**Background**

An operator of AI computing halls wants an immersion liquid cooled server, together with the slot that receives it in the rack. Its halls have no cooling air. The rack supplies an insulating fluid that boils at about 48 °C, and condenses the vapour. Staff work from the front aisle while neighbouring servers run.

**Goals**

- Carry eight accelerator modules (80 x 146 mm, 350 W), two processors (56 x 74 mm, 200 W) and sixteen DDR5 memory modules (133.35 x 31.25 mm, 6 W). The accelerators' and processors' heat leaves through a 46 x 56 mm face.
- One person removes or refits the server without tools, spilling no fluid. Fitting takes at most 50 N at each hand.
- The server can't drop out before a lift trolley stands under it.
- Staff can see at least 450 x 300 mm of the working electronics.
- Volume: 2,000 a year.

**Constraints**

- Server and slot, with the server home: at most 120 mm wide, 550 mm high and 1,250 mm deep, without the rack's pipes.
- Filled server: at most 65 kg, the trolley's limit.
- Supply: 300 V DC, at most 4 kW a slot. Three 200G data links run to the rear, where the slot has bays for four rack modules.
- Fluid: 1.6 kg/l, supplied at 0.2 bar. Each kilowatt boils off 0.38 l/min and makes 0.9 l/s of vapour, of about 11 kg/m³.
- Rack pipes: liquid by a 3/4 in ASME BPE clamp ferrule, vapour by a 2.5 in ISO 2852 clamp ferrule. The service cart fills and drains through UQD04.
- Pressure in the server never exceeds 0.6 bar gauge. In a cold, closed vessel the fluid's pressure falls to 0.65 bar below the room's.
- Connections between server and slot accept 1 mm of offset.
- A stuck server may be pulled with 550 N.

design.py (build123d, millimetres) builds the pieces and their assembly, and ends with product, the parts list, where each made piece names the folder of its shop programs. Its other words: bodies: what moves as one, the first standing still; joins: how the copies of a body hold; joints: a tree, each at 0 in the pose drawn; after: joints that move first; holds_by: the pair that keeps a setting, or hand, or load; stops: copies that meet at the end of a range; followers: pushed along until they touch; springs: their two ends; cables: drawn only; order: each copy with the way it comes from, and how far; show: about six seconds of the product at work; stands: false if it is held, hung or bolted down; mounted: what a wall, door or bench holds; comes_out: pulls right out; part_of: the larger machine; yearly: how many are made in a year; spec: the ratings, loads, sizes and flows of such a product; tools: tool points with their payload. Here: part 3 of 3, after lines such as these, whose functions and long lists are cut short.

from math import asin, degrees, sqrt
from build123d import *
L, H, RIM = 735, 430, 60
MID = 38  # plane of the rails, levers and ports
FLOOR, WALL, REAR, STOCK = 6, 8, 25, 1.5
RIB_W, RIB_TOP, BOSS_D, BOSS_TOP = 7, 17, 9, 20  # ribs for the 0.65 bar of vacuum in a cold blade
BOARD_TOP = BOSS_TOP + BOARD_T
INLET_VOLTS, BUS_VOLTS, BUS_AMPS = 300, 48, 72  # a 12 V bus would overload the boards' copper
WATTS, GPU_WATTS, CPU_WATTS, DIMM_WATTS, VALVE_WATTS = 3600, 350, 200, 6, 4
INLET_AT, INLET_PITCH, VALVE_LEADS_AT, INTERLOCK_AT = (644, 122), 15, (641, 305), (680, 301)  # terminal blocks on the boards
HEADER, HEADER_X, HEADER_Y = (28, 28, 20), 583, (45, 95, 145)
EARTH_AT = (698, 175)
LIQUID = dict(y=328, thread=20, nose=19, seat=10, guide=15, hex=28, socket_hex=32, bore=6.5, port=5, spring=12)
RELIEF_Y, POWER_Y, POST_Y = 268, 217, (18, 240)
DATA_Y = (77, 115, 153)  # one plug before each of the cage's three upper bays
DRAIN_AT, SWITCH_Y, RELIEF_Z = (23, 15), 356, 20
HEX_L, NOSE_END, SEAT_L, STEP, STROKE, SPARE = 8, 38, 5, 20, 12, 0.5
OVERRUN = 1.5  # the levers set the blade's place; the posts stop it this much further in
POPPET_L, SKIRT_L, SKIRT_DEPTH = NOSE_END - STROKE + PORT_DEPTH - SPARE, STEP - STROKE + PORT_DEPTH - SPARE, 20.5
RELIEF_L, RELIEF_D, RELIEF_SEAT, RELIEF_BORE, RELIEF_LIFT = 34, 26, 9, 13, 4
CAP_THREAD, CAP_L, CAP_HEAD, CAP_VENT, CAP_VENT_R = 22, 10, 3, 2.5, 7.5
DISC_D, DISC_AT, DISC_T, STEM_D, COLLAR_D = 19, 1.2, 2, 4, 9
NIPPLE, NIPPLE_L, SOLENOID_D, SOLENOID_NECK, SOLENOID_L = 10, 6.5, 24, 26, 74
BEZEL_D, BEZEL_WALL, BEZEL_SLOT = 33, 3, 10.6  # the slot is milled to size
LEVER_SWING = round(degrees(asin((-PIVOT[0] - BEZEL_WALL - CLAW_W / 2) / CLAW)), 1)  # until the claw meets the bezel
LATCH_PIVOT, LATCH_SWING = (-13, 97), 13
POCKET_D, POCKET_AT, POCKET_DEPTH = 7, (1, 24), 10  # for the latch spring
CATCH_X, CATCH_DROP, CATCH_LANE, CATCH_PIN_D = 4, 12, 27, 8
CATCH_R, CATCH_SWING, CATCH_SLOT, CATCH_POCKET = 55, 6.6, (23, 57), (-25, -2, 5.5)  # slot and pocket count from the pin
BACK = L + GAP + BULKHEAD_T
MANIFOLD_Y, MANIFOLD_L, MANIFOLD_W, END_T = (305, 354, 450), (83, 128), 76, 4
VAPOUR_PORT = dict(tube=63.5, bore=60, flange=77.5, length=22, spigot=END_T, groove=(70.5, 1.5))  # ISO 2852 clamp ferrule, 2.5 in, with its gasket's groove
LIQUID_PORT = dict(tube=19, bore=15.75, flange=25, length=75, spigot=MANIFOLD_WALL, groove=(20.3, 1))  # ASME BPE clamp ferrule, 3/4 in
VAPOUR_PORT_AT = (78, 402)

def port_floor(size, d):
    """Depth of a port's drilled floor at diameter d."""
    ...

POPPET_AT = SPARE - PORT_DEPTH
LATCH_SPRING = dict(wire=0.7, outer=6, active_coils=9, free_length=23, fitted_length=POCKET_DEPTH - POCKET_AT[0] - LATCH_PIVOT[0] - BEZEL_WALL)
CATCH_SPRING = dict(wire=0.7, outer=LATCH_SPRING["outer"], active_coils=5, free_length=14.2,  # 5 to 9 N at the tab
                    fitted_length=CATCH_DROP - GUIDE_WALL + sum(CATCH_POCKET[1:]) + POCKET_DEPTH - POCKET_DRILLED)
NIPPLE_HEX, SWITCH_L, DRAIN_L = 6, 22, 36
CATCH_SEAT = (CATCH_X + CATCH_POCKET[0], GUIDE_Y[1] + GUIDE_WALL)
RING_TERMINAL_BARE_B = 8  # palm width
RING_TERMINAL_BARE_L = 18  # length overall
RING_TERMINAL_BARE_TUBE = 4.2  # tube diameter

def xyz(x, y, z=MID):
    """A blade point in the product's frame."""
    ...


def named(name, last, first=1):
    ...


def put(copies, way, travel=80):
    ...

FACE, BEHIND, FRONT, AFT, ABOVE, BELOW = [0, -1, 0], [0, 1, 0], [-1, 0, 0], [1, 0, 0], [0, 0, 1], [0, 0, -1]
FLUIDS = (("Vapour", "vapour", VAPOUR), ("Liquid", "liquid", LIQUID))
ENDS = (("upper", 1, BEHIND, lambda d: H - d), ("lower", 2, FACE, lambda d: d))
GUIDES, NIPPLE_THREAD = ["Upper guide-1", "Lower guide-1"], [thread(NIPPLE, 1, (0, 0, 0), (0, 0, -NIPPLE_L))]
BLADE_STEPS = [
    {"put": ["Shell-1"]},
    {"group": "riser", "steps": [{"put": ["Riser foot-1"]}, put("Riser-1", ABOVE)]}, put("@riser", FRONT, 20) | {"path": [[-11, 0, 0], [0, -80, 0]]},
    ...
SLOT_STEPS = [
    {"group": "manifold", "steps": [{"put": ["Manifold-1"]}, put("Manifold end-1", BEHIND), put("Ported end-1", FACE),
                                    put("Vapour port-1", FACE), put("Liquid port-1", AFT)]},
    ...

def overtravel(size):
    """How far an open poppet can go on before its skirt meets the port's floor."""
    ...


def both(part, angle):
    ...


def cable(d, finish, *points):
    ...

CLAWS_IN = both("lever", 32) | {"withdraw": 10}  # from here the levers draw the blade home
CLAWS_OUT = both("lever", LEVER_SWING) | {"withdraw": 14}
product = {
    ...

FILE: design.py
    "stops": [
        {"joint": "withdraw", "at": -OVERRUN, "between": ["Guide post-1", "Bulkhead-1"]},
        *[{"joint": "catch", "at": angle, "between": ["Catch-1", GUIDES[0]]} for angle in (0, CATCH_SWING)],
        *[{"joint": f"{end} latch", "at": angle, "between": [f"Latch-{i}", "Bezel-1"]} for end, i, _, _ in ENDS for angle in (0, LATCH_SWING)],
        *[{"joint": f"{end} lever", "at": angle, "between": [f"Lever-{i}", other]}
          for end, i, _, _ in ENDS for angle, other in ((0, GUIDES[i - 1]), (LEVER_SWING, "Bezel-1"))],
        *[{"joint": f"{fluid} poppet", "at": place, "between": [f"{name} poppet-1", other]}
          for name, fluid, size in FLUIDS for place, other in ((-overtravel(size), "Shell-1"), (STROKE, f"{name} plug-1"))],
        {"joint": "relief", "at": 0, "between": ["Relief poppet-1", "Relief body-1"]},
        {"joint": "relief", "at": RELIEF_LIFT, "between": ["Relief poppet-1", "Relief cap-1"]},
    ],
    # The sleeves' springs and seals lie inside the bought sockets and aren't drawn
    "followers": [{"joint": f"{fluid} {part}", "between": [f"{name} {part}-1", f"{name} {other}-1"], "toward": 1}
                  for name, fluid, _ in FLUIDS for part, other in (("poppet", "socket"), ("sleeve", "plug"))],

    "springs": [
        *[{"copy": f"{name} spring-1", "from": ["blade", xyz(L - port_floor(size, size["spring"]), size["y"])],
           "to": [f"{fluid} poppet", xyz(L + POPPET_AT + SKIRT_DEPTH, size["y"])]} for name, fluid, size in FLUIDS],
        {"copy": "Relief spring-1", "from": ["blade", xyz(L + RELIEF_L - CAP_L, RELIEF_Y, RELIEF_Z)],
         "to": ["relief poppet", xyz(L + RELIEF_SEAT + DISC_AT + DISC_T, RELIEF_Y, RELIEF_Z)]},
        {"copy": "Catch spring-1", "from": ["slot", xyz(*CATCH_SEAT, MID - CATCH_LANE)],
         "to": ["catch", xyz(CATCH_SEAT[0], CATCH_SEAT[1] + CATCH_SPRING["fitted_length"], MID - CATCH_LANE)]},
        *[{"copy": f"Latch spring-{i}", "from": ["blade", xyz(-BEZEL_WALL, y(LATCH_PIVOT[1] - POCKET_AT[1]))],
           "to": [f"{end} latch", xyz(-BEZEL_WALL - LATCH_SPRING["fitted_length"], y(LATCH_PIVOT[1] - POCKET_AT[1]))]} for end, i, _, y in ENDS],
    ],

    "cables": [
        *[cable(8, "black rubber", ((HEADER_X + HEADER[0] / 2, start, BOARD_TOP + HEADER[2] / 2), AFT), ((INLET_AT[0], (start + end) / 2, MID + 2), AFT),
                ((L - REAR - 4, end, MID), AFT)) for start, end in zip(HEADER_Y, DATA_Y)],
        *[cable(3, colour, ((L - REAR - 4, POWER_Y - 2, MID + 4 * i), FRONT), ((696 - 4 * i, 190, 50), BELOW), ((x, 140, 50), BELOW), ((x, INLET_AT[1], BOARD_TOP + 10), BEHIND))
          for i, colour in ((1, "red plastic"), (0, "blue plastic")) for x in [INLET_AT[0] - INLET_PITCH * (i - 0.5)]],
        *[cable(1.5, "white plastic", ((L - REAR - 4, POWER_Y + 4, MID + 2 * i - 1), FRONT), ((694 + 2 * i, 280, 44), ABOVE),
                ((INTERLOCK_AT[0], INTERLOCK_AT[1] + 2.5 * i, BOARD_TOP + 6), BEHIND)) for i in (0, 1)],
        *[cable(1.5, "yellow plastic", ((L - REAR - SWITCH_L, SWITCH_Y, MID + 3 * i - 1.5), FRONT), ((680 + 2 * i, LIQUID["y"], 53), BELOW),
                ((INTERLOCK_AT[0], INTERLOCK_AT[1] + 2.5 * (i + 2), BOARD_TOP + 6), BEHIND)) for i in (0, 1)],
        cable(3, "green plastic", ((L - REAR - 4, POWER_Y, MID - 4), FRONT),
              ((EARTH_AT[0], EARTH_AT[1] + RING_TERMINAL_BARE_L - RING_TERMINAL_BARE_B / 2, BOSS_TOP + RING_TERMINAL_BARE_TUBE / 2), BELOW)),
        *[cable(1.5, colour, ((VALVE_LEADS_AT[0] + 3 * i, LIQUID["y"] - SOLENOID_D / 2, MID), BELOW),
                ((VALVE_LEADS_AT[0] + 2.5 * i, VALVE_LEADS_AT[1], BOARD_TOP + 6), BEHIND))
          for i, colour in ((0, "red plastic"), (1, "black plastic"))],
    ],
    "order": [
        *SLOT_STEPS, {"group": "blade", "steps": BLADE_STEPS}, put("@blade", FRONT, 900),
        # Levers and catch are pinned on at the bench and swing aside as the blade goes in; here they follow it
        *[put(f"Lever-{i}", FRONT) | {"path": [[0, 0, drop], [-90, 0, 0]]} for i, drop in ((1, -8.5), (2, 8.5))],
        put(named("Wave washer", 2), FRONT, 30), put(named("Pin", 2), FACE),
        {"group": "catch", "steps": [{"put": ["Catch-1"]}, put("Catch buffer-1", FACE, 20)]},
        put("Catch spring-1", ABOVE), put("@catch", ABOVE), put("Catch pin-1", FACE, 100),
    ],
    "show": [
        {"move": both("latch", LATCH_SWING), "seconds": 0.3}, {"move": CLAWS_IN, "seconds": 0.7}, {"move": CLAWS_OUT, "seconds": 0.4},
        {"move": {"withdraw": 330}, "seconds": 1.6}, {"move": CLAWS_OUT, "seconds": 1.6}, {"move": CLAWS_IN, "seconds": 0.4},
        {"move": both("lever", 0) | {"withdraw": 0}, "seconds": 0.7}, {"move": both("latch", 0), "seconds": 0.3},
    ],
    "spec": {
        "volts": INLET_VOLTS, "watts": WATTS,
        "mates": [["DIMM-1", "DIMM"], ["Drain coupling-1", "UQD04 plug"]],
        "swap": {"pull": FRONT, "grip": "Handle-1", "release": "upper latch", "tools": False},
        # The flow enters as liquid and leaves as 3.2 l/s of vapour; the 10 l bath isn't drawn or weighed
        "loop": {"of": "dielectric fluorinated coolant, two-phase", "lpm": 1.4, "bar": 0.2},
        "amps": {"Bus link-1": BUS_AMPS, "Bus link-2": BUS_AMPS},
        "flows": [{"of": "dielectric fluorinated coolant", "bar": 0.2, "bore": 4, "open": {"withdraw": 0}, "shut": {"withdraw": 14},
                   "in": xyz(BACK + MANIFOLD_L[0] + LIQUID_PORT["length"] - 3, LIQUID["y"]),
                   "out": xyz(BACK + VAPOUR_PORT_AT[0], VAPOUR_PORT_AT[1], MANIFOLD_W + END_T + VAPOUR_PORT["length"] - 3)}],
        # The relief valve at full flow, the vacuum in a cold, shut blade, and a full blade's weight
        "loads": [{"in": "Shell-1", "bar": 0.5}, {"in": "Shell-1", "bar": -0.65}, {"on": "Handle-1", "newtons": 550, "way": FRONT}],
    },
}
